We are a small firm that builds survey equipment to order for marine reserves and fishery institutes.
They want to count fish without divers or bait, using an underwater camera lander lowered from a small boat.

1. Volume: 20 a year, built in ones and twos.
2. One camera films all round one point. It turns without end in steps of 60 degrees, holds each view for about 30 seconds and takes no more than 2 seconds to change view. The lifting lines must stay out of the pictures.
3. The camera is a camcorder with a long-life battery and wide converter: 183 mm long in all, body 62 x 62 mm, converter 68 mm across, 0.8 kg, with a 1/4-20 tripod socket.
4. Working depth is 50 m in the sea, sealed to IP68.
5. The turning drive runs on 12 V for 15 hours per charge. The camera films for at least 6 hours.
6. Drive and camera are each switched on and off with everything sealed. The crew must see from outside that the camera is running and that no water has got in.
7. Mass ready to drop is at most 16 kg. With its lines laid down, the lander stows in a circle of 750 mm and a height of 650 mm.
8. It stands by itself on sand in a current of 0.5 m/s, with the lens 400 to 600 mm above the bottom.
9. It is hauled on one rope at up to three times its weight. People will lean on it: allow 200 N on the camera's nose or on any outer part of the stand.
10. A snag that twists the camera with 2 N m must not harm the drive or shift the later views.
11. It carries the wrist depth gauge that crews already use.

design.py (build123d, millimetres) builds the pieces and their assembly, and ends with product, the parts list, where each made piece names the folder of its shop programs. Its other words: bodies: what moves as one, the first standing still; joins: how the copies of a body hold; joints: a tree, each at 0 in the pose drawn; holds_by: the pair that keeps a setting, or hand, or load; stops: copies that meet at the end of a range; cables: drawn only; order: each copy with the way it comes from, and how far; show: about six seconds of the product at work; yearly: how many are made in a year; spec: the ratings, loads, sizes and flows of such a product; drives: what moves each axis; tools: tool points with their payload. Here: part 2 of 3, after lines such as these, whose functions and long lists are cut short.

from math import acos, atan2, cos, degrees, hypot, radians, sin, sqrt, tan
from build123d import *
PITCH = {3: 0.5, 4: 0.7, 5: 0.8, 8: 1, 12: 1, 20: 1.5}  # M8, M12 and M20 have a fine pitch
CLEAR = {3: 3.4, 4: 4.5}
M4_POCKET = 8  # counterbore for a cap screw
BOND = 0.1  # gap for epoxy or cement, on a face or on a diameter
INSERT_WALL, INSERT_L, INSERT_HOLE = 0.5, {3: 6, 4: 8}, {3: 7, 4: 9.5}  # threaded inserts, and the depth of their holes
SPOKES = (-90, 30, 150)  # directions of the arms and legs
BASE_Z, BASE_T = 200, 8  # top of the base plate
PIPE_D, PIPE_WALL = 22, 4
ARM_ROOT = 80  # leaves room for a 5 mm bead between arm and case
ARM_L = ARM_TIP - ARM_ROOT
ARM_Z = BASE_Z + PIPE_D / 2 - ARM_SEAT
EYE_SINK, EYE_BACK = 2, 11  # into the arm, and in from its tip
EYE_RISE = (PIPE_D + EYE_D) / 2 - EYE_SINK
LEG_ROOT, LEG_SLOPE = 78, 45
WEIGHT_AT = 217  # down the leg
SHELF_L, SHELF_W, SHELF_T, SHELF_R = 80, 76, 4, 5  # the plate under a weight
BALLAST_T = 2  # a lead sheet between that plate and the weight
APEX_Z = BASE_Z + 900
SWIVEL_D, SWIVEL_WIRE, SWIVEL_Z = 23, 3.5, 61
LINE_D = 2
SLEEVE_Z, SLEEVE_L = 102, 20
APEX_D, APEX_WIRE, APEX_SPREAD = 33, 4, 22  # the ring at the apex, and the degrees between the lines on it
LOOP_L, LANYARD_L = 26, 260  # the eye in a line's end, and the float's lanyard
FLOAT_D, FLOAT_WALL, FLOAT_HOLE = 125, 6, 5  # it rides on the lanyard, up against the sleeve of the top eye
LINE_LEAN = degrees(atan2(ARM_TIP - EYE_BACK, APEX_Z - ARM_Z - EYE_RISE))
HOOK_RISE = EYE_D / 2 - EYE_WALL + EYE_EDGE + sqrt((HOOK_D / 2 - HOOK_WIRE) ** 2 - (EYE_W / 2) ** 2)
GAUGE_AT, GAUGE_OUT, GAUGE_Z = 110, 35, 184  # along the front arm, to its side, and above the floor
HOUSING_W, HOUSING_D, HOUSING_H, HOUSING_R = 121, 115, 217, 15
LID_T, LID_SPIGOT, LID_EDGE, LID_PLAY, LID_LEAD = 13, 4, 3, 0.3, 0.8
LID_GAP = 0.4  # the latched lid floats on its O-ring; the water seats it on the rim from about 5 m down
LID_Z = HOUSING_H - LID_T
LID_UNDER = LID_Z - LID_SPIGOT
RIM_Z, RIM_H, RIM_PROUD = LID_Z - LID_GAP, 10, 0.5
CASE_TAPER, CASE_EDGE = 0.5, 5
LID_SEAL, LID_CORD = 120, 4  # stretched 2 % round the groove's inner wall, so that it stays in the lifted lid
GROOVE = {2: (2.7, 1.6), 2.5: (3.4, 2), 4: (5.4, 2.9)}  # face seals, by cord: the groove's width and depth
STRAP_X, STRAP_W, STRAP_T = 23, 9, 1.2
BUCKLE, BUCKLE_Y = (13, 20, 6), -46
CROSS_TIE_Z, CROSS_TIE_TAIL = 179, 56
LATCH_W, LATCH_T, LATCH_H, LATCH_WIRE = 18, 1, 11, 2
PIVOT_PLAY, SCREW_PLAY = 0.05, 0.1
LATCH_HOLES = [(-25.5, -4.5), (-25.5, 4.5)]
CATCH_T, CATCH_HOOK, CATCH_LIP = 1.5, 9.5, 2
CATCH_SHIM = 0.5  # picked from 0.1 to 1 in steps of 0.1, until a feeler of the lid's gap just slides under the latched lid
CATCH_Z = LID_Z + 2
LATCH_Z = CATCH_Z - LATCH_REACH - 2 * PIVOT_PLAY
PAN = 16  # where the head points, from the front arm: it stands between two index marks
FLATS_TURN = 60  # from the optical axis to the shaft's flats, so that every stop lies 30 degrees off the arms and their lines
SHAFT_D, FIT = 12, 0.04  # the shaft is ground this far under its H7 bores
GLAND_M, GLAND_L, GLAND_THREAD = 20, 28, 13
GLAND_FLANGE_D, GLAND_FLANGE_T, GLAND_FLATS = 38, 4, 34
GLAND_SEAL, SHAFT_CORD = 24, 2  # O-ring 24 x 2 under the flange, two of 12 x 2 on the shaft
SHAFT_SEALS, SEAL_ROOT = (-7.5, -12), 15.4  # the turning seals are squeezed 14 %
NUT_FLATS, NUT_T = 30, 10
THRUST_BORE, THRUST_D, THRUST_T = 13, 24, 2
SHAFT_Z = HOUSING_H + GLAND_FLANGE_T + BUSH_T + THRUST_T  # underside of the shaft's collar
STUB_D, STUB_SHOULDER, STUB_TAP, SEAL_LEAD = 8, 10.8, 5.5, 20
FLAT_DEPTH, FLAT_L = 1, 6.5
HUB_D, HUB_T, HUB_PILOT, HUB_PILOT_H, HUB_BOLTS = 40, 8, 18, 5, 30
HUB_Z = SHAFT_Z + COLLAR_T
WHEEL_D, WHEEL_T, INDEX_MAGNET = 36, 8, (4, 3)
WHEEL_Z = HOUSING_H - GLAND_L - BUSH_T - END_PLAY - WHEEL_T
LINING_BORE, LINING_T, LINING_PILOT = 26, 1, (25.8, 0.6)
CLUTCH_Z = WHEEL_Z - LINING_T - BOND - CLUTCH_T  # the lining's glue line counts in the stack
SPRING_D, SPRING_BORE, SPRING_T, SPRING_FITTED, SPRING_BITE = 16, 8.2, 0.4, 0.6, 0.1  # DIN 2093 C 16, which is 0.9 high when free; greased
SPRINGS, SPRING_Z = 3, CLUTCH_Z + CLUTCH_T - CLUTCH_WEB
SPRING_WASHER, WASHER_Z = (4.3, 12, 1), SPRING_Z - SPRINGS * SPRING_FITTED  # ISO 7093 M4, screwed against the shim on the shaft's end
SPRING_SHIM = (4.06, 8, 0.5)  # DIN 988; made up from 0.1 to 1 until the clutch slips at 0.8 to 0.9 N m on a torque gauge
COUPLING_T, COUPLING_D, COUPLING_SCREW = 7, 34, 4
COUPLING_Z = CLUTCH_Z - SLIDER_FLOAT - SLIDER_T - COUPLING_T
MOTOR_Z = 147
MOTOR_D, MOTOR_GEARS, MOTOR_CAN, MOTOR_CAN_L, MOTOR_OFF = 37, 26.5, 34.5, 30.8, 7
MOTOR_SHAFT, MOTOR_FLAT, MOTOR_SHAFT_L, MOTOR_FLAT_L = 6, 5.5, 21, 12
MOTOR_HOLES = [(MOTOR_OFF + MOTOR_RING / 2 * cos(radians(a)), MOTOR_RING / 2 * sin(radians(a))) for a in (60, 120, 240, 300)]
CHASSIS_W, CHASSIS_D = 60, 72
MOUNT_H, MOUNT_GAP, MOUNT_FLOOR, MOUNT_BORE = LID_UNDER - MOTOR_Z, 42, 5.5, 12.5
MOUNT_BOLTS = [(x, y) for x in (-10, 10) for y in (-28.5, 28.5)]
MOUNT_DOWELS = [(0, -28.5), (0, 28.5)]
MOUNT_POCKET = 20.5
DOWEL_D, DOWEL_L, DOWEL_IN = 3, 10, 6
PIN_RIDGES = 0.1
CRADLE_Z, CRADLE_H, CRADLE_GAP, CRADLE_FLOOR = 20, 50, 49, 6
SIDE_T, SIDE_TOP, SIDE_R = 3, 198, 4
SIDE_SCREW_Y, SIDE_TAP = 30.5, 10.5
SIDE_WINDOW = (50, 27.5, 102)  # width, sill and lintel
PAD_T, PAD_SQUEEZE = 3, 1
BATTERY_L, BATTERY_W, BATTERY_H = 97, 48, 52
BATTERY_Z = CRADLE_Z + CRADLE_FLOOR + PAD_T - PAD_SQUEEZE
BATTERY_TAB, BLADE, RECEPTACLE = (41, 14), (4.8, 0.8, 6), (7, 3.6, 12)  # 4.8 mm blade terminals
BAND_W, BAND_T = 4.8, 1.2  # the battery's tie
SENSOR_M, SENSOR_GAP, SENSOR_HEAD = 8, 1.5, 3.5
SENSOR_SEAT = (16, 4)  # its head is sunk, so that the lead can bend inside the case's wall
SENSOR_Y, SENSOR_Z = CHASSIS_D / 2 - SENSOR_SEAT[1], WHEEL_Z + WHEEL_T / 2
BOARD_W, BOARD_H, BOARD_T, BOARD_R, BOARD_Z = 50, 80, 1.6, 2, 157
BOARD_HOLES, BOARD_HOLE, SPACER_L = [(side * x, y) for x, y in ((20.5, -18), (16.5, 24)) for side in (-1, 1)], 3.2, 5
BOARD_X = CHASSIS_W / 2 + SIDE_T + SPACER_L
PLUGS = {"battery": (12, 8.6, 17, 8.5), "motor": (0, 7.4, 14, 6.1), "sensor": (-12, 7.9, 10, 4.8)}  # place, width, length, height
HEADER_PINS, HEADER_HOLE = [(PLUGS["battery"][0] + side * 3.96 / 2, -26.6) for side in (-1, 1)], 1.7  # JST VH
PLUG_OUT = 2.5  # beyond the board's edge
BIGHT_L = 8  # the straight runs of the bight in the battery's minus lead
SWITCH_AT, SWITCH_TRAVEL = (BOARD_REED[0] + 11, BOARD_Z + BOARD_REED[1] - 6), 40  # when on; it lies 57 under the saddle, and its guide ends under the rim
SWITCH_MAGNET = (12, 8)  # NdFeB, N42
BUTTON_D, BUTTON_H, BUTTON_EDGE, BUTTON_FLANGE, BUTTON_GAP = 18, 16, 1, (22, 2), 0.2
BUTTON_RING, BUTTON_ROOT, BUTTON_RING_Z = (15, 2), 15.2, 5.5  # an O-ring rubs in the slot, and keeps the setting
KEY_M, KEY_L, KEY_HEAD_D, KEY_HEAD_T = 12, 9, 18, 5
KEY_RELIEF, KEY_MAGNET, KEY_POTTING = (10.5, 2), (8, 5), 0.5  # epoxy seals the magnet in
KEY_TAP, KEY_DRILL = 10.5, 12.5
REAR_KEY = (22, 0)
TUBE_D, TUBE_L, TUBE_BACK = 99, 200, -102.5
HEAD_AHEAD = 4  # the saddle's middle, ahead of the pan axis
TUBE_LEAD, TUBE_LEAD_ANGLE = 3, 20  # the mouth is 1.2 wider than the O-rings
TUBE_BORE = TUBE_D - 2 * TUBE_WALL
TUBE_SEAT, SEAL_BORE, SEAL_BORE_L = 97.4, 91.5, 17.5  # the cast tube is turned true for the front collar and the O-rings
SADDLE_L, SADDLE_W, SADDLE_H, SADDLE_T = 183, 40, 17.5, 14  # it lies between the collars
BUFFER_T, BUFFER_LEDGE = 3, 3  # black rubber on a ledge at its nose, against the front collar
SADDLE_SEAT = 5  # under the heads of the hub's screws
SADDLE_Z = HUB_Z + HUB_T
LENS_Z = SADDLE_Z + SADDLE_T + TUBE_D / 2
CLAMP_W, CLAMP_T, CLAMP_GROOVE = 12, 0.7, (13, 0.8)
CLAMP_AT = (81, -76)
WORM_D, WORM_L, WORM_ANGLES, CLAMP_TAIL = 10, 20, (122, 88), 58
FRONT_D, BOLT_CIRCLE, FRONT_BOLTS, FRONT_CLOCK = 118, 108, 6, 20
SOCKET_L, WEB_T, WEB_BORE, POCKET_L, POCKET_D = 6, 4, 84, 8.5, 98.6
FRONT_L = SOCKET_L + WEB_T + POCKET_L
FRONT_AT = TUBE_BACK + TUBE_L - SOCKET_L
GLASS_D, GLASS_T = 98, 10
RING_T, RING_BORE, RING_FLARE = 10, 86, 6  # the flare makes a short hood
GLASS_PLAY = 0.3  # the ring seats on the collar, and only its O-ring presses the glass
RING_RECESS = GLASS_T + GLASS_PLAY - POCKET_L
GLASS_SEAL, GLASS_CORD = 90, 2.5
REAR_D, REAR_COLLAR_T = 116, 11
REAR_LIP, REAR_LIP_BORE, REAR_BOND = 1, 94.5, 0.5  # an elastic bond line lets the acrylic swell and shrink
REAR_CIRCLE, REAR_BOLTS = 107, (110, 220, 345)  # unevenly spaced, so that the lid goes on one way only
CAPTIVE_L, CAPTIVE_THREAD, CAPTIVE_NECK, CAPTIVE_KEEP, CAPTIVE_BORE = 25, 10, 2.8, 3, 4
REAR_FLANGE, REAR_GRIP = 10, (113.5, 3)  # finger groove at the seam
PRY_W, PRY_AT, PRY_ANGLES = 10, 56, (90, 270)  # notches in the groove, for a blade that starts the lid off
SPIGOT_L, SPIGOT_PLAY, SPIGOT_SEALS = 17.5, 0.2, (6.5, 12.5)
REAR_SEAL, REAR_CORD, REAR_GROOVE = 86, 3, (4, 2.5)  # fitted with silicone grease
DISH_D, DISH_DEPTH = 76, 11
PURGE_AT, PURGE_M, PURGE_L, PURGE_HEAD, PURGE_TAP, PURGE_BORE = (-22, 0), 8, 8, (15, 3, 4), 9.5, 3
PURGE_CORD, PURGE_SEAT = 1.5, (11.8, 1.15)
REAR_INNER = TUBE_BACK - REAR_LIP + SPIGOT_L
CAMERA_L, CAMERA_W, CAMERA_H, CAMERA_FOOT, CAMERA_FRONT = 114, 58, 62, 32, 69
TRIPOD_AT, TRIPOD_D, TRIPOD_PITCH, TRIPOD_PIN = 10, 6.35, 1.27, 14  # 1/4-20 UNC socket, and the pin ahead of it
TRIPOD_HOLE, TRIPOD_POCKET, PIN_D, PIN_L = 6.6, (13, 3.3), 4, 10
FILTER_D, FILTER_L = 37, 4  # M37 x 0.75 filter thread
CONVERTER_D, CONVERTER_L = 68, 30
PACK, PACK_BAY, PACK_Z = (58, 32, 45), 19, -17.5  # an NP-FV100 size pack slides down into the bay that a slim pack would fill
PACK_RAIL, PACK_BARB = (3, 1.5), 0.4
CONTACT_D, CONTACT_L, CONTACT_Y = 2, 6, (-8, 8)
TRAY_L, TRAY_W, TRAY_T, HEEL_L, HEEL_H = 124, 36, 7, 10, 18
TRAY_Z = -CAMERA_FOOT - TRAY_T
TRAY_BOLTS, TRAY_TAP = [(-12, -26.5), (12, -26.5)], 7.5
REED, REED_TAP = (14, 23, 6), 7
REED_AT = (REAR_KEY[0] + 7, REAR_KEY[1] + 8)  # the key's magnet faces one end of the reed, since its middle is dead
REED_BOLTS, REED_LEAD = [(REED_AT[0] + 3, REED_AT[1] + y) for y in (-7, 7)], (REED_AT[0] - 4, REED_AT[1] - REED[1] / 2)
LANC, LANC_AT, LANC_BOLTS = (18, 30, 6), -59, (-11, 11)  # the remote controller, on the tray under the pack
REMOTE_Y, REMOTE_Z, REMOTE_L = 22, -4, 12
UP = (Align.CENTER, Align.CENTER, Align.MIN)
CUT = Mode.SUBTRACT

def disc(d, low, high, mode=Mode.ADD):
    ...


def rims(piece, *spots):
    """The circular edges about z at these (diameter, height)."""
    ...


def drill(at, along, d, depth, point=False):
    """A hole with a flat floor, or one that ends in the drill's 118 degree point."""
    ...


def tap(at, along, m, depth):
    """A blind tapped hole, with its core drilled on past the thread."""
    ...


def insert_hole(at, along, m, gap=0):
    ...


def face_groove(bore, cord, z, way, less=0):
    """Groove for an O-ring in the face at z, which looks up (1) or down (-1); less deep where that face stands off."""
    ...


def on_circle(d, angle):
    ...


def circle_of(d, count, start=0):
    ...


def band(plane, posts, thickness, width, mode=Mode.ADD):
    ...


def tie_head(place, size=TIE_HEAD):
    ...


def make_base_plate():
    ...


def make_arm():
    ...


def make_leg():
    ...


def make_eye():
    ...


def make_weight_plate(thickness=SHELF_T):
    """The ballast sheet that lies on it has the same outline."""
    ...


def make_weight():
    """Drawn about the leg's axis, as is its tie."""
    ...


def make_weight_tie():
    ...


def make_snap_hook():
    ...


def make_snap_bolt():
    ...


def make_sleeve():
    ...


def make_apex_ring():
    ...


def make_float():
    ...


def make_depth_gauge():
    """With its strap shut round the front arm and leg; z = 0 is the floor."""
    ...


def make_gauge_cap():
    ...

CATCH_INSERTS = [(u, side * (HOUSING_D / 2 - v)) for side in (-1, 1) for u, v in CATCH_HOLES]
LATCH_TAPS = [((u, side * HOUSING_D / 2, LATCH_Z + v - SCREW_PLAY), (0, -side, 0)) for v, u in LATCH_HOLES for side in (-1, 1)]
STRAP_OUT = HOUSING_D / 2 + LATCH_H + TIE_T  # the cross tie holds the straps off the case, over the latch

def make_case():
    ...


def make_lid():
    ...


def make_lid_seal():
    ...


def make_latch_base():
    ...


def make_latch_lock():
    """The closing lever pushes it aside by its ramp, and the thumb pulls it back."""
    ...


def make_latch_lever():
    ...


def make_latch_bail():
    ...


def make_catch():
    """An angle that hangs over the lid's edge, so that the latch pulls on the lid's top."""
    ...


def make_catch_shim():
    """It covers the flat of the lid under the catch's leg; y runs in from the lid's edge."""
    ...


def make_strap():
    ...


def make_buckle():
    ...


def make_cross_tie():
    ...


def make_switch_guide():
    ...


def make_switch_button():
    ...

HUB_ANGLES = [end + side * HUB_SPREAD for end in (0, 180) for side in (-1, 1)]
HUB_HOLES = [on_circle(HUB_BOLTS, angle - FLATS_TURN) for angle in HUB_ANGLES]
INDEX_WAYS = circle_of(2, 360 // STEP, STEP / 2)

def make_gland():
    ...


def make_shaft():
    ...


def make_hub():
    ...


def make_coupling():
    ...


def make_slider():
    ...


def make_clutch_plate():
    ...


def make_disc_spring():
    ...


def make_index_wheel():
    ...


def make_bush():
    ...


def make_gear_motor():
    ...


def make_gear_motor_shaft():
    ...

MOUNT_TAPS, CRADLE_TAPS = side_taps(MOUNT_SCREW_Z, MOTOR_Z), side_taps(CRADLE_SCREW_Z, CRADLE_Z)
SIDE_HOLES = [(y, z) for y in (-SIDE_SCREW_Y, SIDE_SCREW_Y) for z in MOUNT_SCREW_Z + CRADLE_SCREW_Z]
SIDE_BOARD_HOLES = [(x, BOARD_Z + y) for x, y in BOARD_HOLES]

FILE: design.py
def make_motor_mount():
    with BuildPart() as mount:
        Box(CHASSIS_W, CHASSIS_D, MOUNT_H, align=UP)
        with Locations((0, 0, MOUNT_FLOOR)):
            Box(CHASSIS_W, MOUNT_GAP, MOUNT_H, align=UP, mode=CUT)
        disc(MOUNT_BORE, 0, MOUNT_FLOOR, CUT)
        for x, y in MOTOR_HOLES:
            drill((x, y, 0), (0, 0, 1), CLEAR[3], MOUNT_FLOOR)
        for x, y in MOUNT_BOLTS:
            drill((x, y, 0), (0, 0, 1), CLEAR[4], MOUNT_H)
            drill((x, y, 0), (0, 0, 1), M4_POCKET, MOUNT_POCKET)
        for x, y in MOUNT_DOWELS:
            drill((x, y, MOUNT_H), (0, 0, -1), DOWEL_D, DOWEL_IN, point=True)
        for d, depth in (SENSOR_SEAT, (SENSOR_M, (CHASSIS_D - MOUNT_GAP) / 2)):
            drill((0, CHASSIS_D / 2, SENSOR_Z - MOTOR_Z), (0, -1, 0), d, depth)
        for at, along in MOUNT_TAPS:
            tap(at, along, 4, SIDE_TAP)
    return mount.part


def make_cradle():
    with BuildPart() as cradle:
        Box(CHASSIS_W, CHASSIS_D, CRADLE_H, align=UP)
        with Locations((0, 0, CRADLE_FLOOR)):
            Box(CHASSIS_W, CRADLE_GAP, CRADLE_H, align=UP, mode=CUT)
        for at, along in CRADLE_TAPS:
            tap(at, along, 4, SIDE_TAP)
    return cradle.part


def make_side_plate():
    wide, sill, lintel = SIDE_WINDOW
    with BuildPart() as plate:
        with BuildSketch():
            with Locations((0, (CRADLE_Z + SIDE_TOP) / 2)):
                RectangleRounded(CHASSIS_D, SIDE_TOP - CRADLE_Z, SIDE_R)
            with Locations((0, (sill + lintel) / 2)):
                RectangleRounded(wide, lintel - sill, 1.5, mode=CUT)
            with Locations(*SIDE_HOLES):
                Circle(CLEAR[4] / 2, mode=CUT)
            with Locations(*SIDE_BOARD_HOLES):
                Circle(CLEAR[3] / 2, mode=CUT)
        extrude(amount=SIDE_T)
    return plate.part


PAD = (CHASSIS_W - 0.4, CRADLE_GAP - 0.4, 3)


def make_battery_pad():
    with BuildPart() as pad:
        with BuildSketch():
            RectangleRounded(*PAD)
        extrude(amount=PAD_T)
    return pad.part


def make_battery():
    along, across = BATTERY_TAB
    with BuildPart() as battery:
        Box(BATTERY_L, BATTERY_W, BATTERY_H, align=UP)
        fillet(battery.edges().filter_by(Axis.Z), 2)
        with Locations((along, -across, BATTERY_H), (along, across, BATTERY_H)):
            Box(*BLADE, align=UP)
    return battery.part


def make_receptacle():
    with BuildPart() as receptacle:
        Box(*RECEPTACLE, align=UP)
        fillet(receptacle.edges().filter_by(Axis.Z), 1)
        Box(BLADE[0], BLADE[1] - 0.05, BLADE[2] + 0.5, align=UP, mode=CUT)
    return receptacle.part


def make_battery_tie():
    half, top = CHASSIS_D / 2, BATTERY_Z + BATTERY_H - CRADLE_Z
    with BuildPart() as tie:
        band(Plane.YZ, [(-half, 0, 0), (half, 0, 0), (half, CRADLE_H, 0), (BATTERY_W / 2, top, 0), (-BATTERY_W / 2, top, 0), (-half, CRADLE_H, 0)], BAND_T, BAND_W)
        tie_head(Pos(0, 0, -0.5) * Rot(180, 0, 0), (8, 8, 6))
    return tie.part


def make_board():
    with BuildPart() as board:
        with BuildSketch():
            RectangleRounded(BOARD_W, BOARD_H, BOARD_R)
            with Locations(*BOARD_HOLES):
                Circle(BOARD_HOLE / 2, mode=CUT)
            with Locations(*HEADER_PINS):
                Circle(HEADER_HOLE / 2, mode=CUT)
        extrude(amount=BOARD_T)
    return board.part


def make_plug(name):
    """A side-entry header with its keyed plug pushed home; the wires leave at y = 0."""
    _, wide, long, high = PLUGS[name]
    with BuildPart() as plug:
        with Locations((0, PLUG_OUT, 0)):
            Box(wide, long - PLUG_OUT, high, align=(Align.CENTER, Align.MIN, Align.MIN))
        with Locations((0, 0, high / 2)):
            Box(wide - 1.4, PLUG_OUT, high - 1.6, align=(Align.CENTER, Align.MIN, Align.CENTER))
    return plug.part


SENSOR_L = SENSOR_Y - WHEEL_D / 2 - SENSOR_GAP


def make_index_sensor():
    with BuildPart() as sensor:
        with BuildSketch():
            RegularPolygon(5, 6, major_radius=False)
        extrude(amount=SENSOR_HEAD)
        disc(SENSOR_M, -SENSOR_L, 0)
    return sensor.part


def make_magnet_key():
    with BuildPart() as key:
        disc(KEY_HEAD_D, 0, KEY_HEAD_T)
        disc(KEY_RELIEF[0], -KEY_RELIEF[1], 0)
        disc(KEY_M, -KEY_L, -KEY_RELIEF[1])
        disc(KEY_MAGNET[0] + BOND, -KEY_L, KEY_POTTING + KEY_MAGNET[1] - KEY_L, CUT)
        chamfer(rims(key, (KEY_M, -KEY_L), (KEY_HEAD_D, KEY_HEAD_T)), 0.7)
    return key.part


# ---- Camera head
FRONT_HOLES = circle_of(BOLT_CIRCLE, FRONT_BOLTS, FRONT_CLOCK)
REAR_HOLES = [on_circle(REAR_CIRCLE, angle) for angle in REAR_BOLTS]
REAR_SOCKET = TUBE_D + 2 * REAR_BOND
SADDLE_HOLES = [(x - HEAD_AHEAD, y) for x, y in (on_circle(HUB_BOLTS, angle) for angle in HUB_ANGLES)]
SOCKET_D, FRONT_SEAT_L = TUBE_SEAT + BOND, SOCKET_L + 0.5
SPIGOT_D = SEAL_BORE - SPIGOT_PLAY
SPIGOT_ROOT = SEAL_BORE - 2 * REAR_GROOVE[1]


def make_camera_tube():
    with BuildPart() as tube:
        disc(TUBE_SEAT, 0, TUBE_L)
        disc(TUBE_D, 0, TUBE_L - FRONT_SEAT_L)
        disc(TUBE_BORE, 0, TUBE_L, CUT)
        disc(SEAL_BORE, 0, SEAL_BORE_L, CUT)
        Cone(SEAL_BORE / 2 + TUBE_LEAD * tan(radians(TUBE_LEAD_ANGLE)), SEAL_BORE / 2, TUBE_LEAD, align=UP, mode=CUT)  # lead-in for the O-rings
    return tube.part


def make_front_collar():
    seat = SOCKET_L + WEB_T
    with BuildPart() as collar:
        disc(FRONT_D, 0, FRONT_L)
        disc(SOCKET_D, 0, SOCKET_L, CUT)
        disc(WEB_BORE, SOCKET_L, seat, CUT)
        disc(POCKET_D, seat, FRONT_L, CUT)
        chamfer(rims(collar, (FRONT_D, 0)), 1)
        chamfer(rims(collar, (SOCKET_D, 0), (POCKET_D, FRONT_L)), 0.4)
        face_groove(GLASS_SEAL, GLASS_CORD, seat, 1)
        for x, y in FRONT_HOLES:
            insert_hole((x, y, FRONT_L), (0, 0, -1), 4, BOND)
    return collar.part


def make_front_ring():
    with BuildPart() as ring:
        disc(FRONT_D, 0, RING_T)
        disc(RING_BORE, 0, RING_T, CUT)
        disc(POCKET_D, 0, RING_RECESS, CUT)
        chamfer(rims(ring, (RING_BORE, RING_T)), RING_FLARE)
        chamfer(rims(ring, (FRONT_D, RING_T)), 0.5)
        face_groove(GLASS_SEAL, GLASS_CORD, RING_RECESS, -1, GLASS_PLAY)
        for x, y in FRONT_HOLES:
            drill((x, y, 0), (0, 0, 1), CLEAR[4], RING_T)
    return ring.part


def make_window():
    with BuildPart() as glass:
        disc(GLASS_D, 0, GLASS_T)
        chamfer(glass.edges().filter_by(GeomType.CIRCLE), 0.3)
    return glass.part


def make_rear_collar():
    with BuildPart() as collar:
        disc(REAR_D, 0, REAR_COLLAR_T)
        disc(REAR_LIP_BORE, 0, REAR_LIP, CUT)
        disc(REAR_SOCKET, REAR_LIP, REAR_COLLAR_T, CUT)
        chamfer(rims(collar, (REAR_D, 0), (REAR_D, REAR_COLLAR_T), (REAR_SOCKET, REAR_COLLAR_T)), 0.5)
        chamfer(rims(collar, (REAR_LIP_BORE, 0)), 0.3)
        for x, y in REAR_HOLES:
            for d, depth in ((CLEAR[4], CAPTIVE_BORE), (4, REAR_COLLAR_T)):
                drill((x, y, 0), (0, 0, 1), d, depth)
    return collar.part


def make_rear_lid():
    width, (grip_d, grip_w), floor = REAR_GROOVE[0], REAR_GRIP, DISH_DEPTH - REAR_FLANGE
    with BuildPart() as lid:
        disc(REAR_D, -REAR_FLANGE, -grip_w)
        disc(grip_d, -grip_w, 0)
        disc(SPIGOT_D, 0, SPIGOT_L)
        disc(DISH_D, -REAR_FLANGE, floor, CUT)
        with BuildSketch(Plane.XZ):
            with Locations(*[(SPIGOT_ROOT / 2, z) for z in SPIGOT_SEALS]):
                Rectangle(5, width, align=(Align.MIN, Align.CENTER))
        revolve(axis=Axis.Z, mode=CUT)
        chamfer(rims(lid, (SPIGOT_D, SPIGOT_L), (REAR_D, -REAR_FLANGE), (DISH_D, -REAR_FLANGE)), 1)
        chamfer(rims(lid, (REAR_D, -grip_w)), 0.5)
        with BuildSketch():
            for angle in PRY_ANGLES:
                SlotCenterPoint(on_circle(2 * PRY_AT + PRY_W, angle), on_circle(2 * PRY_AT, angle), PRY_W)
        extrude(amount=-grip_w, mode=CUT)
        for d, depth in ((KEY_M, KEY_TAP), (KEY_M - PITCH[KEY_M], KEY_DRILL)):
            drill((*REAR_KEY, floor), (0, 0, 1), d, depth)
        tap((*PURGE_AT, floor), (0, 0, 1), PURGE_M, PURGE_TAP)
        for d, depth in (PURGE_SEAT, (PURGE_BORE, SPIGOT_L - floor)):
            drill((*PURGE_AT, floor), (0, 0, 1), d, depth)
        for x, y in REAR_HOLES:
            for d, depth in ((CLEAR[4], REAR_FLANGE - CAPTIVE_KEEP), (4, REAR_FLANGE)):
                drill((x, y, 0), (0, 0, -1), d, depth)
        for x, y in TRAY_BOLTS:
            tap((x, y, SPIGOT_L), (0, 0, -1), 4, TRAY_TAP)
        for x, y in REED_BOLTS:
            tap((x, y, SPIGOT_L), (0, 0, -1), 3, REED_TAP)
    return lid.part


def make_vent_plug():
    d, high, key = PURGE_HEAD
    with BuildPart() as plug:
        disc(d, 0, high)
        disc(PURGE_M, -PURGE_L, 0)
        chamfer(rims(plug, (d, high), (PURGE_M, -PURGE_L)), 0.6)
        with BuildSketch(Plane.XY.offset(high)):
            RegularPolygon(key / 2, 6, major_radius=False)
        extrude(amount=-key, mode=CUT)
    return plug.part


def make_saddle():
    with BuildPart() as saddle:
        Box(SADDLE_L, SADDLE_W, SADDLE_H, align=UP)
        drill((-SADDLE_L / 2, 0, SADDLE_T + TUBE_D / 2), (1, 0, 0), TUBE_D, SADDLE_L)  # cove for the tube
        with Locations(*[(x, 0) for x in CLAMP_AT]):
            Box(CLAMP_GROOVE[0], SADDLE_W, CLAMP_GROOVE[1], align=UP, mode=CUT)
        with Locations((SADDLE_L / 2, 0, BUFFER_LEDGE)):
            Box(2 * BUFFER_T, SADDLE_W, SADDLE_H, align=UP, mode=CUT)
        drill((-HEAD_AHEAD, 0, 0), (0, 0, 1), HUB_PILOT, SADDLE_H)
        for x, y in SADDLE_HOLES:
            drill((x, y, 0), (0, 0, 1), CLEAR[4], SADDLE_SEAT)
            drill((x, y, SADDLE_SEAT), (0, 0, 1), M4_POCKET, SADDLE_H)
    return saddle.part


def make_buffer():
    """About the tube's axis."""
    with BuildPart() as buffer:
        with BuildSketch():
            with Locations((0, BUFFER_LEDGE - SADDLE_T - TUBE_D / 2)):
                Rectangle(SADDLE_W, SADDLE_H - BUFFER_LEDGE, align=(Align.CENTER, Align.MIN))
            Circle(TUBE_D / 2, mode=CUT)
        extrude(amount=BUFFER_T)
    return buffer.part


def make_hose_clamp(angle, tail):
    """A worm-drive band round tube and saddle, about the tube's axis."""
    r, under = TUBE_D / 2, CLAMP_GROOVE[1] - SADDLE_T - TUBE_D / 2
    worm = Plane((0, 0, 0), x_dir=(cos(radians(angle)), sin(radians(angle)), 0), z_dir=(sin(radians(angle)), -cos(radians(angle)), 0))
    with BuildPart() as clamp:
        band(Plane.XY, [(0, 0, r), (-SADDLE_W / 2, under, 0), (SADDLE_W / 2, under, 0)], CLAMP_T, CLAMP_W)
        with Locations(worm):
            with Locations((r + 0.3, 0, 0)):
                Box(WORM_D / 2, CLAMP_W + 2, WORM_L - 6, align=(Align.MIN, Align.CENTER, Align.CENTER))
            with Locations((r + 1 + WORM_D / 2, 0, 0)):
                Cylinder(WORM_D / 2, WORM_L)
        with BuildSketch(worm.offset(-WORM_L / 2 if not tail else WORM_L / 2)):
            with Locations((r + 1 + WORM_D / 2, 0)):
                RegularPolygon(3.5, 6, major_radius=False)
        extrude(amount=6 if tail else -6)
        if tail:  # the spare end of the band springs away from the tube
            with BuildSketch(Plane.XY.rotated((0, 0, angle))):
                with BuildLine():
                    spare = ThreePointArc((r + 2, 0), (r + 2 + 0.24 * tail, 0.5 * tail), (r + 2 + 0.36 * tail, tail))
                    offset(spare, CLAMP_T, side=Side.LEFT)
                make_face()
            extrude(amount=CLAMP_W / 2, both=True)
    return clamp.part


TRAY_SOCKET, TRAY_PIN = TRIPOD_AT - REAR_INNER, TRIPOD_AT + TRIPOD_PIN - REAR_INNER
LANC_TAPS = [(LANC_AT - REAR_INNER, y) for y in LANC_BOLTS]
HEEL_HOLES = [((HEEL_L, y, z - TRAY_Z), (-1, 0, 0)) for y, z in TRAY_BOLTS]


def make_tray():
    with BuildPart() as tray:
        Box(TRAY_L, TRAY_W, TRAY_T, align=(Align.MIN, Align.CENTER, Align.MIN))
        fillet(tray.edges().filter_by(Axis.Z).group_by(Axis.X)[-1], 6)
        Box(HEEL_L, TRAY_W, HEEL_H, align=(Align.MIN, Align.CENTER, Align.MIN))
        drill((TRAY_SOCKET, 0, 0), (0, 0, 1), TRIPOD_HOLE, TRAY_T)
        drill((TRAY_SOCKET, 0, 0), (0, 0, 1), *TRIPOD_POCKET)
        drill((TRAY_PIN, 0, 0), (0, 0, 1), PIN_D, TRAY_T)
        for at, along in HEEL_HOLES:
            drill(at, along, CLEAR[4], HEEL_L)
        for x, y in LANC_TAPS:
            drill((x, y, 0), (0, 0, 1), 3, TRAY_T)
    return tray.part


CAMERA_BACK = CAMERA_FRONT - CAMERA_L
PACK_AT = (CAMERA_BACK + PACK_BAY, 0, PACK_Z)  # the middle of the pack's lower front edge
CONTACTS = [(-PACK_BAY / 2, y, 0) for y in CONTACT_Y]


def pack_shape(place, high, mode=Mode.ADD):
    """The pack's case with its two rails, and the barb that latches it in the camcorder's bay."""
    (long, wide, top), (rail, proud) = PACK, PACK_RAIL
    with BuildPart() as shape:
        Box(long, wide, high, align=(Align.MAX, Align.CENTER, Align.MIN))
        fillet(shape.edges().filter_by(Axis.Z).group_by(Axis.X)[0], 6)
        Box(rail, wide + 2 * proud, high, align=(Align.MAX, Align.CENTER, Align.MIN))
        with BuildSketch(Plane.XZ):
            Polygon((0, top - 6), (PACK_BARB, top - 3), (0, top - 3), align=None)
        extrude(amount=wide / 4, both=True)
    add(place * shape.part, mode=mode)


def make_camcorder():
    """About the optical axis, x forward from the saddle's middle."""
    with BuildPart() as camera:
        with Locations((CAMERA_BACK, 0, -CAMERA_FOOT)):
            Box(CAMERA_L - 12, CAMERA_W, CAMERA_H, align=(Align.MIN, Align.CENTER, Align.MIN))
        fillet(camera.edges().filter_by(Axis.X), 10)
        with Locations(Plane.YZ):
            disc(52, CAMERA_FRONT - 12, CAMERA_FRONT)  # lens barrel
            disc(FILTER_D, CAMERA_FRONT - FILTER_L - 1, CAMERA_FRONT, CUT)
        with BuildSketch(Plane.XZ.offset(-CAMERA_W / 2)):  # the folded screen
            RectangleRounded(72, 40, 4)
        extrude(amount=-4)
        drill((TRIPOD_AT, 0, -CAMERA_FOOT), (0, 0, 1), TRIPOD_D, 6.5)
        drill((TRIPOD_AT + TRIPOD_PIN, 0, -CAMERA_FOOT), (0, 0, 1), PIN_D + 0.5, 4.5)
        drill((CAMERA_BACK, REMOTE_Y, REMOTE_Z), (1, 0, 0), 2.5, REMOTE_L)
        pack_shape(Pos(*PACK_AT), CAMERA_H, CUT)
        for at in CONTACTS:
            drill(Vector(PACK_AT) + at, (0, 0, -1), CONTACT_D, CONTACT_L / 2)
    return camera.part


def make_battery_pack():
    with BuildPart() as pack:
        pack_shape(Pos(0, 0, 0), PACK[2])
        for at in CONTACTS:
            drill(at, (0, 0, 1), CONTACT_D, CONTACT_L / 2)
    return pack.part


def make_converter():
    with BuildPart() as lens:
        disc(FILTER_D, -FILTER_L, 0)
        Cone(24, CONVERTER_D / 2, CONVERTER_L / 2, align=UP)
        disc(CONVERTER_D, CONVERTER_L / 2, CONVERTER_L)
        disc(CONVERTER_D - 6, CONVERTER_L - 3, CONVERTER_L, CUT)
    return lens.part


def make_reed_switch():
    with BuildPart() as reed:
        with Locations(REED_AT):
            Box(*REED, align=UP)
        for x, y in REED_BOLTS:
            drill((x, y, 0), (0, 0, 1), CLEAR[3], REED[2])
    return reed.part


def make_remote_controller():
    with BuildPart() as controller:
        Box(*LANC, align=UP)
        fillet(controller.edges().filter_by(Axis.Z), 2)
        for y in LANC_BOLTS:
            drill((0, y, 0), (0, 0, 1), CLEAR[3], LANC[2])
    return controller.part


def make_remote_plug():
    with BuildPart() as plug:
        disc(2.5, 1 - REMOTE_L, 0)
        disc(7, 0, REMOTE_L)
    return plug.part


def make_desiccant():
    with BuildPart() as sachet:
        Box(44, 26, 6, align=UP)
        fillet(sachet.edges(), 2.5)
    return sachet.part


# ---- Standard parts
HEADS = {("cap", 4): (7, 4, 3), ("button", 4): (7.6, 2.2, 2.5), ("pan", 3): (5.6, 2.4, 0), ("tripod", TRIPOD_D): (12, 3, 4)}


def make_screw(kind, m, length):
    d, high, key = HEADS[kind, m]
    with BuildPart() as screw:
        disc(d, 0, high)
        fillet(rims(screw, (d, high)), high * (0.12 if kind in ("cap", "tripod") else 0.6))
        disc(m, -length, 0)
        chamfer(rims(screw, (m, -length)), 0.12 * m)
        with BuildSketch(Plane.XY.offset(high)):
            if key:
                RegularPolygon(key / 2, 6, major_radius=False)
            else:
                Rectangle(3, 0.7)
                Rectangle(0.7, 3)
        extrude(amount=-0.55 * high, mode=CUT)
    return screw.part


def make_captive_screw():
    with BuildPart() as screw:
        add(make_screw("cap", 4, CAPTIVE_L))
        disc(5, CAPTIVE_THREAD - CAPTIVE_L, 0, CUT)
        disc(CAPTIVE_NECK, CAPTIVE_THREAD - CAPTIVE_L, 0)
    return screw.part


def make_set_screw(m, length):
    with BuildPart() as screw:
        disc(m, -length, 0)
        chamfer(rims(screw, (m, -length)), 0.12 * m)
        with BuildSketch():
            RegularPolygon(m / 4, 6, major_radius=False)
        extrude(amount=-0.55 * m, mode=CUT)
    return screw.part


def make_nut(m, flats, high):
    with BuildPart() as nut:
        with BuildSketch():
            RegularPolygon(flats / 2, 6, major_radius=False)
            Circle(m / 2, mode=CUT)
        extrude(amount=high)
    return nut.part


def make_lock_nut(m, flats, hexagon, high):
    with BuildPart() as nut:
        add(make_nut(m, flats, hexagon))
        add(make_washer(m, flats - 0.3, high))
    return nut.part


def make_grooved_pin(d, length):
    with BuildPart() as pin:
        add(make_pin(d, length))
        disc(d + PIN_RIDGES, 0.5, length / 2)
    return pin.part


def make_washer(bore, d, high):
    with BuildPart() as washer:
        disc(d, 0, high)
        disc(bore, 0, high, CUT)
    return washer.part


def make_insert(m):
    with BuildPart() as insert:
        disc(m + 2 * INSERT_WALL, -INSERT_L[m], 0)
        disc(m, -INSERT_L[m], 0, CUT)
    return insert.part


def make_pin(d, length):
    with BuildPart() as pin:
        disc(d, 0, length)
        chamfer(pin.edges().filter_by(GeomType.CIRCLE), 0.2)
    return pin.part


def make_o_ring(bore, cord):
    with BuildPart() as ring:
        Torus((bore + cord) / 2, cord / 2)
    return ring.part


# ---- Places
def facing(at, way):
    return Plane(at, z_dir=way).location


def into(at, along, lift=0):
    """Where a screw lies that enters a hole, with its head lifted by what it holds."""
    return facing(Vector(at) - Vector(along) * lift, -Vector(along))


CASE = Pos(0, 0, BASE_Z)
LID = CASE * Pos(0, 0, LID_Z)

GLAND = CASE * Pos(0, 0, HOUSING_H)
MOUNT = CASE * Pos(0, 0, MOTOR_Z)
CRADLE = CASE * Pos(0, 0, CRADLE_Z)
SPINDLE = CASE * Rot(0, 0, SPOKES[0] + PAN + FLATS_TURN)  # the set screws lie toward +x
WHEEL = SPINDLE * Pos(0, 0, WHEEL_Z)
BOARD = CASE * Plane((BOARD_X, 0, BOARD_Z), x_dir=(0, 1, 0), z_dir=(1, 0, 0)).location
HEAD = CASE * Pos(0, 0, LENS_Z) * Rot(0, 0, SPOKES[0] + PAN) * Pos(HEAD_AHEAD, 0, 0)  # x forward
ARMS = [Rot(0, 0, a) * Pos(ARM_ROOT, 0, ARM_Z) for a in SPOKES]
EYES = [arm * Pos(ARM_L - EYE_BACK, 0, EYE_RISE) for arm in ARMS]
SNAPS = [eye * Rot(0, -LINE_LEAN, 0) * Pos(0, 0, HOOK_RISE) for eye in EYES]
LEGS = [Rot(0, 0, a) * Pos(LEG_ROOT, 0, BASE_Z - BASE_T) * Rot(0, LEG_SLOPE, 0) for a in SPOKES]
WEIGHTS = [leg * Pos(WEIGHT_AT, 0, 0) for leg in LEGS]
LATCHES = [CASE * Plane((0, side * HOUSING_D / 2, LATCH_Z), x_dir=(0, 0, 1), z_dir=(0, side, 0)).location for side in (-1, 1)]
CASE_SIDE = Plane((HOUSING_W / 2 - RIM_PROUD - CASE_TAPER, 0, 0), x_dir=(CASE_TAPER, 0, RIM_Z), z_dir=(RIM_Z, 0, -CASE_TAPER))
SWITCH = CASE * CASE_SIDE.location * Pos(SWITCH_AT[1], -SWITCH_AT[0], 0)  # x up the wall
BUTTON = SWITCH * Pos(0, 0, BUTTON_GAP)
APEX_R = (APEX_D - APEX_WIRE) / 2
APEX = Pos(0, 0, APEX_Z + APEX_R)
LANYARD = APEX * Pos(0, 0, APEX_R)


def on_apex(snap, turn):
    """Where a bridle line's eye lies round the ring, with z along the line and x along the wire."""
    wire = APEX * Rot(0, -turn, 0) * Pos(0, 0, -APEX_R)
    along = (wire.position - snap.position).normalized()
    return Plane(wire.position, x_dir=Plane(wire).y_dir.cross(along), z_dir=along).location


# The upper eyes of the three lines, and both eyes of the lanyard; z points out of the line's end.
LOOPS = [*(on_apex(snap, turn * APEX_SPREAD) for snap, turn in zip(SNAPS, (0, 1, -1))), LANYARD * Rot(180, 0, 0), LANYARD * Pos(0, 0, LANYARD_L)]


def on_axis(forward):
    """A place on the optical axis, with z forward and y up."""
    return HEAD * Plane((forward, 0, 0), x_dir=(0, 1, 0), z_dir=(1, 0, 0)).location


REAR = on_axis(TUBE_BACK - REAR_LIP)  # the seam between lid and collar
GLASS = on_axis(FRONT_AT + SOCKET_L + WEB_T)
RING = on_axis(FRONT_AT + FRONT_L)
TRAY = HEAD * Pos(REAR_INNER, 0, TRAY_Z)
KEY, PURGE = (REAR * Pos(*at, DISH_DEPTH - REAR_FLANGE) * Rot(180, 0, 0) for at in (REAR_KEY, PURGE_AT))

if __name__ == "__main__":
    arm, leg, eye, weight_plate, weight, weight_tie = make_arm(), make_leg(), make_eye(), make_weight_plate(), make_weight(), make_weight_tie()
    snap_hook, snap_bolt, sleeve, strap, buckle, side_plate = make_snap_hook(), make_snap_bolt(), make_sleeve(), make_strap(), make_buckle(), make_side_plate()
    latch_base, latch_lever, latch_bail, catch, catch_shim = make_latch_base(), make_latch_lever(), make_latch_bail(), make_catch(), make_catch_shim()
    latch_lock = make_latch_lock()
    ballast_sheet = make_weight_plate(BALLAST_T)
    bush, disc_spring, index_magnet, dowel = make_bush(), make_disc_spring(), make_pin(*INDEX_MAGNET), make_grooved_pin(DOWEL_D, DOWEL_L)
    shaft_seal, window_seal, rear_seal = make_o_ring(SHAFT_D, SHAFT_CORD), make_o_ring(GLASS_SEAL, GLASS_CORD), make_o_ring(REAR_SEAL, REAR_CORD)
    pan_6, pan_8, pan_12, pan_16 = (make_screw("pan", 3, length) for length in (6, 8, 12, 16))
    lock_nut, grub_12, receptacle = make_lock_nut(3, 5.5, 2.4, 4), make_set_screw(4, 12), make_receptacle()
    cap_12, cap_16, cap_40 = (make_screw("cap", 4, length) for length in (12, 16, 40))
    button, rear_bolt, spacer = make_screw("button", 4, 12), make_captive_screw(), make_washer(3.2, 6, SPACER_L)
    washer_4, contact = make_washer(4.3, 9, 0.8), make_pin(CONTACT_D, CONTACT_L)
    insert_3, insert_4, sunk = make_insert(3), make_insert(4), GROOVE[GLASS_CORD][1] / 2
    assembly = Compound(children=[
        Pos(0, 0, BASE_Z - BASE_T) * make_base_plate(),  # Base plate-1
        *[place * arm for place in ARMS],  # Arm
        *[place * leg for place in LEGS],  # Leg
        *[place * Rot(90, 0, 0) * eye for place in EYES],  # Lifting eye
        *[place * Pos(0, 0, PIPE_D / 2) * weight_plate for place in WEIGHTS],  # Weight plate
        *[place * Pos(0, 0, PIPE_D / 2 + SHELF_T) * ballast_sheet for place in WEIGHTS],  # Ballast sheet
        *[place * weight for place in WEIGHTS],  # Weight
        *[place * weight_tie for place in WEIGHTS],  # Weight tie
        *[place * snap_hook for place in SNAPS],  # Snap hook
        *[place * snap_bolt for place in SNAPS],  # Snap bolt
        *[place * Pos(0, 0, z) * sleeve for places, z in ((SNAPS, SLEEVE_Z), (LOOPS, -LOOP_L - SLEEVE_L)) for place in places],  # Crimp sleeve
        APEX * make_apex_ring(),  # Apex ring-1
        LOOPS[-1] * Pos(0, 0, -LOOP_L - SLEEVE_L - FLOAT_D / 2) * make_float(),  # Float-1
        Pos(0, -GAUGE_AT, 0) * make_depth_gauge(),  # Depth gauge-1
        facing((GAUGE_OUT, -GAUGE_AT - 8, GAUGE_Z - 5), (-1, 0, 0)) * make_gauge_cap(),  # Gauge cap-1
        CASE * make_case(),  # Case-1
        LID * make_lid(),  # Lid-1
        *[LID * Pos(x, y, LID_T) * insert_3 for x, y in CATCH_INSERTS],  # Catch insert
        *[LID * into((x, y, -LID_SPIGOT), (0, 0, 1)) * insert_4 for x, y in MOUNT_BOLTS],  # Mount insert
        LID * Pos(0, 0, (GROOVE[LID_CORD][1] - LID_GAP) / 2) * make_lid_seal(),  # Lid seal-1
        *[place * latch_base for place in LATCHES],  # Latch base
        *[place * Pos(PIVOT_PLAY, 0, 0) * latch_lever for place in LATCHES],  # Latch lever
        *[place * Pos(2 * PIVOT_PLAY, 0, 0) * latch_bail for place in LATCHES],  # Latch bail
        *[place * latch_lock for place in LATCHES],  # Latch lock
        *[place * Pos(CATCH_Z - LATCH_Z, 0, 0) * catch for place in LATCHES],  # Catch
        *[LID * Rot(0, 0, turn) * Pos(0, -HOUSING_D / 2, LID_T) * catch_shim for turn in (0, 180)],  # Catch shim
        *[place * Pos(x - SCREW_PLAY, y, LATCH_T) * pan_6 for place in LATCHES for x, y in LATCH_HOLES],  # Latch screw
        *[LID * Pos(x, y, LID_T + CATCH_SHIM + CATCH_T) * pan_8 for x, y in CATCH_INSERTS],  # Catch screw
        SWITCH * Pos(-SWITCH_TRAVEL / 2, 0, 0) * make_switch_guide(),  # Switch guide-1
        BUTTON * make_switch_button(),  # Switch button-1
        BUTTON * Pos(0, 0, BUTTON_RING_Z) * make_o_ring(*BUTTON_RING),  # Switch ring-1
        BUTTON * Pos(0, 0, KEY_POTTING) * make_pin(*SWITCH_MAGNET),  # Switch magnet-1
        *[CASE * Pos(x, 0, 0) * strap for x in (-STRAP_X, STRAP_X)],  # Strap
        *[GLAND * Pos(x, BUCKLE_Y, 0) * buckle for x in (-STRAP_X, STRAP_X)],  # Strap buckle
        CASE * Pos(0, -STRAP_OUT - STRAP_T / 2, CROSS_TIE_Z) * make_cross_tie(),  # Cross tie-1
        GLAND * make_gland(),  # Gland-1
        GLAND * Pos(0, 0, -GROOVE[SHAFT_CORD][1] / 2) * make_o_ring(GLAND_SEAL, SHAFT_CORD),  # Gland seal-1
        CASE * Pos(0, 0, LID_UNDER - NUT_T) * make_nut(GLAND_M, NUT_FLATS, NUT_T),  # Gland nut-1
        *[GLAND * Pos(0, 0, z) * shaft_seal for z in SHAFT_SEALS],  # Shaft seal
        GLAND * Pos(0, 0, GLAND_FLANGE_T) * bush,  # Bush-1
        GLAND * Pos(0, 0, -GLAND_L) * Rot(180, 0, 0) * bush,  # Bush-2
        CASE * Pos(0, 0, SHAFT_Z - THRUST_T) * make_washer(THRUST_BORE, THRUST_D, THRUST_T),  # Thrust washer-1
        SPINDLE * Pos(0, 0, SHAFT_Z) * make_shaft(),  # Shaft-1
        SPINDLE * Pos(0, 0, COUPLING_Z) * make_coupling(),  # Coupling-1
        SPINDLE * into((MOTOR_FLAT - MOTOR_SHAFT / 2, 0, COUPLING_Z + COUPLING_SCREW), (-1, 0, 0), 12) * grub_12,  # Motor set screw-1
        SPINDLE * Pos(0, 0, COUPLING_Z + COUPLING_T) * make_slider(),  # Coupling slider-1
        SPINDLE * Pos(0, 0, CLUTCH_Z) * make_clutch_plate(),  # Clutch plate-1
        WHEEL * Pos(0, 0, -LINING_T) * make_washer(LINING_BORE, COUPLING_D, LINING_T),  # Clutch lining-1
        *[SPINDLE * facing((0, 0, SPRING_Z - (k + k % 2) * SPRING_FITTED), (0, 0, 1 if k % 2 else -1)) * disc_spring for k in range(SPRINGS)],  # Clutch spring
        SPINDLE * Pos(0, 0, WASHER_Z) * make_washer(*SPRING_SHIM),  # Clutch shim-1
        SPINDLE * facing((0, 0, WASHER_Z), (0, 0, -1)) * make_washer(*SPRING_WASHER),  # Clutch washer-1
        SPINDLE * into((0, 0, WASHER_Z), (0, 0, 1), SPRING_WASHER[2]) * make_screw("button", 4, 6),  # Clutch screw-1
        WHEEL * make_index_wheel(),  # Index wheel-1
        WHEEL * into((STUB_D / 2 - FLAT_DEPTH, 0, WHEEL_T / 2), (-1, 0, 0), 12) * grub_12,  # Wheel set screw-1
        *[WHEEL * facing((x * WHEEL_D / 2, y * WHEEL_D / 2, WHEEL_T / 2), (-x, -y, 0)) * index_magnet for x, y in INDEX_WAYS],  # Index magnet
        MOUNT * make_motor_mount(),  # Motor mount-1
        MOUNT * Rot(0, 0, 90) * make_gear_motor(),  # Gear motor-1
        SPINDLE * Pos(0, 0, MOTOR_Z) * Rot(0, 0, -90) * make_gear_motor_shaft(),  # Gear motor shaft-1
        *[MOUNT * Pos(x, y, MOUNT_FLOOR) * pan_8 for x, y in MOTOR_HOLES],  # Motor screw
        *[MOUNT * into((x, y, MOUNT_POCKET), (0, 0, 1)) * cap_40 for x, y in MOUNT_BOLTS],  # Mount screw
        *[MOUNT * Pos(x, y, MOUNT_H - DOWEL_IN) * dowel for x, y in MOUNT_DOWELS],  # Dowel
        CASE * into((0, SENSOR_Y, SENSOR_Z), (0, -1, 0)) * make_index_sensor(),  # Index sensor-1
        *[CASE * Plane((side * CHASSIS_W / 2, 0, 0), x_dir=(0, side, 0), z_dir=(side, 0, 0)).location * side_plate for side in (-1, 1)],  # Side plate
        *[place * into(at, along, SIDE_T) * button for place, holes in ((MOUNT, MOUNT_TAPS), (CRADLE, CRADLE_TAPS)) for at, along in holes],  # Side screw
        CRADLE * make_cradle(),  # Battery cradle-1
        CRADLE * Pos(0, 0, CRADLE_FLOOR) * make_battery_pad(),  # Battery pad-1
        CASE * Pos(0, 0, BATTERY_Z) * make_battery(),  # Battery-1
        *[CASE * Pos(BATTERY_TAB[0], side * BATTERY_TAB[1], BATTERY_Z + BATTERY_H) * receptacle for side in (-1, 1)],  # Battery receptacle
        CRADLE * make_battery_tie(),  # Battery tie-1
        BOARD * make_board(),  # Control board-1
        *[BOARD * Pos(x, y, -SPACER_L) * spacer for x, y in BOARD_HOLES],  # Board spacer
        *[BOARD * Pos(x, y, BOARD_T) * pan_16 for x, y in BOARD_HOLES],  # Board screw
        *[BOARD * Pos(x, y, -SPACER_L - SIDE_T) * Rot(180, 0, 0) * lock_nut for x, y in BOARD_HOLES],  # Board nut
        BOARD * Pos(PLUGS["battery"][0], -BOARD_H / 2 - PLUG_OUT, BOARD_T) * make_plug("battery"),  # Battery plug-1
        BOARD * Pos(PLUGS["motor"][0], -BOARD_H / 2 - PLUG_OUT, BOARD_T) * make_plug("motor"),  # Motor plug-1
        BOARD * Pos(PLUGS["sensor"][0], -BOARD_H / 2 - PLUG_OUT, BOARD_T) * make_plug("sensor"),  # Sensor plug-1
        KEY * make_magnet_key(),  # Magnet key-1
        KEY * Pos(0, 0, KEY_POTTING - KEY_L) * make_pin(*KEY_MAGNET),  # Key magnet-1
        SPINDLE * Pos(0, 0, HUB_Z) * make_hub(),  # Hub-1
        SPINDLE * into((SHAFT_D / 2 - FLAT_DEPTH, 0, HUB_Z + HUB_T / 2), (-1, 0, 0), 12) * grub_12,  # Hub set screw-1
        HEAD * Pos(0, 0, SADDLE_Z - LENS_Z) * make_saddle(),  # Saddle-1
        on_axis(SADDLE_L / 2 - BUFFER_T) * make_buffer(),  # Saddle buffer-1
        *[SPINDLE * Pos(x, y, SADDLE_Z + SADDLE_SEAT) * cap_12 for x, y in HUB_HOLES],  # Hub screw
        on_axis(CLAMP_AT[0]) * make_hose_clamp(WORM_ANGLES[0], 0),  # Front clamp-1
        on_axis(CLAMP_AT[1]) * make_hose_clamp(WORM_ANGLES[1], CLAMP_TAIL),  # Rear clamp-1
        on_axis(TUBE_BACK) * make_camera_tube(),  # Camera tube-1
        on_axis(FRONT_AT) * make_front_collar(),  # Front collar-1
        *[RING * Pos(x, y, 0) * insert_4 for x, y in FRONT_HOLES],  # Front insert
        GLASS * make_window(),  # Window-1
        *[GLASS * Pos(0, 0, z) * window_seal for z in (-sunk, GLASS_T + sunk)],  # Window seal
        RING * make_front_ring(),  # Front ring-1
        *[RING * Pos(x, y, RING_T) * washer_4 for x, y in FRONT_HOLES],  # Front washer
        *[RING * Pos(x, y, RING_T + 0.8) * cap_16 for x, y in FRONT_HOLES],  # Front screw
        REAR * make_rear_collar(),  # Rear collar-1
        REAR * make_rear_lid(),  # Rear lid-1
        *[REAR * Pos(0, 0, z) * rear_seal for z in SPIGOT_SEALS],  # Rear seal
        PURGE * make_vent_plug(),  # Vent plug-1
        PURGE * Pos(0, 0, -PURGE_SEAT[1] / 2) * make_o_ring(PURGE_M, PURGE_CORD),  # Vent seal-1
        *[REAR * into((x, y, -REAR_FLANGE), (0, 0, 1)) * rear_bolt for x, y in REAR_HOLES],  # Rear bolt
        TRAY * make_tray(),  # Tray-1
        *[TRAY * into(at, along) * cap_16 for at, along in HEEL_HOLES],  # Tray screw
        TRAY * Pos(TRAY_PIN, 0, 0) * make_grooved_pin(PIN_D, PIN_L),  # Tray pin-1
        TRAY * into((TRAY_SOCKET, 0, TRIPOD_POCKET[1]), (0, 0, 1)) * make_screw("tripod", TRIPOD_D, 8),  # Tripod screw-1
        HEAD * make_camcorder(),  # Camcorder-1
        HEAD * Pos(*PACK_AT) * make_battery_pack(),  # Camcorder battery-1
        *[HEAD * Pos(*PACK_AT) * Pos(x, y, -CONTACT_L / 2) * contact for x, y, _ in CONTACTS],  # Battery contact
        on_axis(CAMERA_FRONT) * make_converter(),  # Wide converter-1
        HEAD * Pos(0, 0, CAMERA_H - CAMERA_FOOT) * make_desiccant(),  # Desiccant-1
        on_axis(REAR_INNER) * make_reed_switch(),  # Reed switch-1
        *[on_axis(REAR_INNER) * Pos(x, y, REED[2]) * pan_12 for x, y in REED_BOLTS],  # Reed screw
        HEAD * Pos(LANC_AT, 0, -CAMERA_FOOT) * make_remote_controller(),  # Remote controller-1
        *[TRAY * Pos(x, y, TRAY_T + LANC[2]) * pan_12 for x, y in LANC_TAPS],  # Controller screw
        HEAD * facing((CAMERA_BACK, REMOTE_Y, REMOTE_Z), (-1, 0, 0)) * make_remote_plug(),  # Remote plug-1
    ])


# ---- The product
def made(folder, material, finish, **more):
    return {"folder": folder, "material": material, "finish": finish, **more}


def bought(name, material, finish, grams, **more):
    return {"bought": name, "material": material, "finish": finish, "grams": grams, **more}


def a4(name):
    """A standard fastener in stainless A4."""
    return {"bought": name, "material": "stainless steel 316", "finish": "stainless steel"}


def o_ring(bore, cord):
    return {"bought": f"ORING {bore}x{cord}", "material": "rubber NBR", "finish": "black rubber"}


def thread(d, pitch, at, along, length, male=False):
    return {"male": male, "d": d, "pitch": pitch, "from": list(at), "to": list(Vector(at) + Vector(along) * length)}


def copies(name, *numbers):
    return [f"{name}-{k}" for k in numbers]


def each(name, count):
    return copies(name, *range(1, count + 1))


def way(place, direction):
    return list((place * Pos(*direction)).position - place.position)


def put(what, source, travel=40, **more):
    return {"put": [what] if isinstance(what, str) else what, "from": list(source), "travel": travel, **more}


def laid(how, *what):
    return {"put": list(what), "in_place": how}


def cable(d, finish, body, place, *points):
    return {"d": d, "finish": finish, "through": [[body, list((place * Pos(*at)).position), way(place, heading)] for at, heading in points]}


def eye_points(place):
    """A line's way through its sleeve, round a wire at the origin, and back to its tail."""
    side, bight, foot = LINE_D / 2, (APEX_WIRE + LINE_D) / 2 + 3, -LOOP_L - SLEEVE_L
    return [(place, (0, -side, foot), ABOVE), (place, (0, -side, -LOOP_L), ABOVE), (place, (0, -bight, -3), ABOVE), (place, (0, 0, bight - 3), BACK),
            (place, (0, bight, -3), BELOW), (place, (0, side, -LOOP_L), BELOW), (place, (0, side, foot - 6), BELOW)]


def line(*points):
    return {"d": LINE_D, "finish": "white plastic", "through": [["frame", list((place * Pos(*at)).position), way(place, heading)] for place, at, heading in points]}


def bridle_line(snap, loop):
    top, bight, side = SLEEVE_Z + SLEEVE_L, SWIVEL_Z + SWIVEL_D / 2 - SWIVEL_WIRE - LINE_D / 2, LINE_D / 2
    lower = (((0, side, top + 6), BELOW), ((0, side, SLEEVE_Z), BELOW), ((0, 6.5, bight + 6.5), BELOW), ((0, 0, bight), FRONT),
             ((0, -6.5, bight + 6.5), ABOVE), ((0, -side, SLEEVE_Z), ABOVE), ((0, -side, top), ABOVE))
    return line(*[(snap, at, heading) for at, heading in lower], *eye_points(loop))


def lanyard(lower, upper):
    return line(*[(place, at, -Vector(heading)) for place, at, heading in reversed(eye_points(lower))], *eye_points(upper))


def plug_mouth(name, off=0):
    return BOARD_X + BOARD_T + PLUGS[name][3] / 2, PLUGS[name][0] + off, BOARD_Z - BOARD_H / 2 - PLUG_OUT


def slack_lead(start, end):
    """A lead's way from a plug to the tab just under it, round a bight that lets the plug be pulled."""
    bend = (start[2] - end[2]) / 4
    runs = (bend, bend + BIGHT_L)
    return [(start, BELOW), *[(Vector(start) + (0, y, -bend), BACK) for y in runs], ((Vector(start) + end) / 2 + (0, runs[1] + bend, 0), BELOW),
            *[(Vector(end) + (0, y, bend), FRONT) for y in reversed(runs)], (end, BELOW)]


ABOVE, BELOW, FRONT, BACK, LEFT, RIGHT = (0, 0, 1), (0, 0, -1), (0, -1, 0), (0, 1, 0), (-1, 0, 0), (1, 0, 0)
AHEAD, ASTERN, ABEAM = way(HEAD, RIGHT), way(HEAD, LEFT), way(SPINDLE, RIGHT)
TAB_Z = BATTERY_Z + BATTERY_H + RECEPTACLE[2]
TAG_Z = MOTOR_Z - MOTOR_GEARS - MOTOR_CAN_L - 4
SENSOR_BACK = SENSOR_Y + SENSOR_HEAD
LANC_SIDE = (LANC[1] / 2, LANC[2] / 2 - CAMERA_FOOT)
ALLOY, STAINLESS, ACETAL = "aluminium 6061-T6", "stainless steel 316", "acetal (POM)"
PALE, YELLOW = "#eef2ee anodised", "#b9b23c anodised"
LATCH = "stainless lid snap 50 x 18, wire bail, safety lock, 300 N"
GEAR_MOTOR = "gear motor 37 mm, 12 V, 10 rpm, 1 N m"
CAMCORDER = "HD camcorder 1920 x 1080, 7.4 V 3.5 W, with 64 GB card"
GAUGE = "wrist depth gauge 80 m with rubber strap"
STRAP = "yellow polyester lashing strap 9 x 750 with buckle"
TIE = "heavy-duty cable tie, 9 wide, weatherproof black nylon"
SNAP = "swivel bolt snap 85 mm, stainless, 115 kg"

product = {
    "name": "Rotating seabed video lander",
    "yearly": 20,
    "pieces": {
        "Base plate": made("base_plate", ALLOY, PALE),
        "Arm": made("arm", ALLOY, PALE),
        "Leg": made("leg", ALLOY, PALE),
        "Lifting eye": made("lifting_eye", ALLOY, PALE),
        "Weight plate": made("weight_plate", ALLOY, PALE),
        "Ballast sheet": made("ballast_sheet", "lead", "#14161a plastic"),
        "Lid": made("lid", "PC", "clear"),
        "Catch shim": made("catch_shim", STAINLESS, "stainless steel"),
        "Switch guide": made("switch_guide", "PC", "clear"),
        "Switch button": made("switch_button", "PVC", "red plastic"),
        "Gland": made("gland", STAINLESS, "stainless steel", threads=[thread(GLAND_M, PITCH[GLAND_M], (0, 0, -GLAND_L), ABOVE, GLAND_THREAD, True)]),
        "Shaft": made("shaft", STAINLESS, "stainless steel"),
        "Coupling": made("coupling", ALLOY, "aluminium"),
        "Coupling slider": made("coupling_slider", ACETAL, "black plastic"),
        "Clutch plate": made("clutch_plate", ALLOY, "aluminium"),
        "Index wheel": made("index_wheel", ALLOY, "aluminium"),
        "Motor mount": made("motor_mount", ACETAL, "white plastic"),
        "Side plate": made("side_plate", ACETAL, "black plastic"),
        "Battery cradle": made("battery_cradle", ACETAL, "white plastic"),
        "Battery pad": made("battery_pad", "foam", "dark grey foam"),
        "Control board": made("control_board", "FR4", "black plastic"),
        "Magnet key": made("magnet_key", "PVC", "black plastic", threads=[thread(KEY_M, PITCH[KEY_M], (0, 0, -KEY_L), ABOVE, KEY_L - KEY_RELIEF[1], True)]),
        "Hub": made("hub", STAINLESS, "stainless steel"),
        "Saddle": made("saddle", ALLOY, "aluminium"),
        "Saddle buffer": made("saddle_buffer", "rubber EPDM", "black rubber"),
        "Camera tube": made("camera_tube", "acrylic", "clear"),
        "Front collar": made("front_collar", "acrylic", "black plastic"),
        "Front ring": made("front_ring", ACETAL, "black plastic"),
        "Rear collar": made("rear_collar", ALLOY, YELLOW),
        "Rear lid": made("rear_lid", ALLOY, YELLOW, threads=[
            thread(m, PITCH[m], (*at, DISH_DEPTH - REAR_FLANGE), ABOVE, depth) for m, at, depth in ((KEY_M, REAR_KEY, KEY_TAP), (PURGE_M, PURGE_AT, PURGE_TAP))]),
        "Tray": made("tray", ACETAL, "white plastic"),
        "Weight": bought("diving weight 2 kg, plastic-coated lead with two belt slots", "lead", "#14161a plastic", 2000),
        "Weight tie": bought(TIE, "pa66", "black plastic", 3),
        "Snap hook": bought(SNAP, STAINLESS, "stainless steel", 28),
        "Snap bolt": bought(SNAP, STAINLESS, "stainless steel", 3),
        "Crimp sleeve": bought("oval crimp sleeve for 2 mm line", "aluminium", "aluminium", 1),
        "Apex ring": bought("welded round ring 25 x 4, stainless", STAINLESS, "stainless steel", 9),
        "Float": bought("rigid net float 125 with centre hole, 7 N of lift, to 200 m", "ABS", "dark grey plastic", 290),
        "Depth gauge": bought(GAUGE, "rubber", "black rubber", 80),
        "Gauge cap": bought(GAUGE, STAINLESS, "stainless steel", 1),
        "Case": bought("clear underwater case 121 x 115 x 204, rated to 80 m, keyed mouth, with brass inserts for its latches", "PC", "clear", 1250,
                       threads=[thread(3, PITCH[3], at, along, 6) for at, along in LATCH_TAPS]),
        "Lid seal": bought(f"O-ring {LID_SEAL} x {LID_CORD} NBR, 50 Shore A", "rubber NBR", "black rubber", 6),
        "Catch insert": a4("INSERT M3x6"),
        "Mount insert": {"bought": "INSERT M4x8"},
        "Switch ring": o_ring(*BUTTON_RING),
        "Switch magnet": {"bought": "MAGNET 12x8"},
        "Latch base": bought(LATCH, STAINLESS, "stainless steel", 4),
        "Latch lever": bought(LATCH, STAINLESS, "stainless steel", 4),
        "Latch bail": bought(LATCH, STAINLESS, "stainless steel", 2),
        "Latch lock": bought(LATCH, STAINLESS, "stainless steel", 0.6),
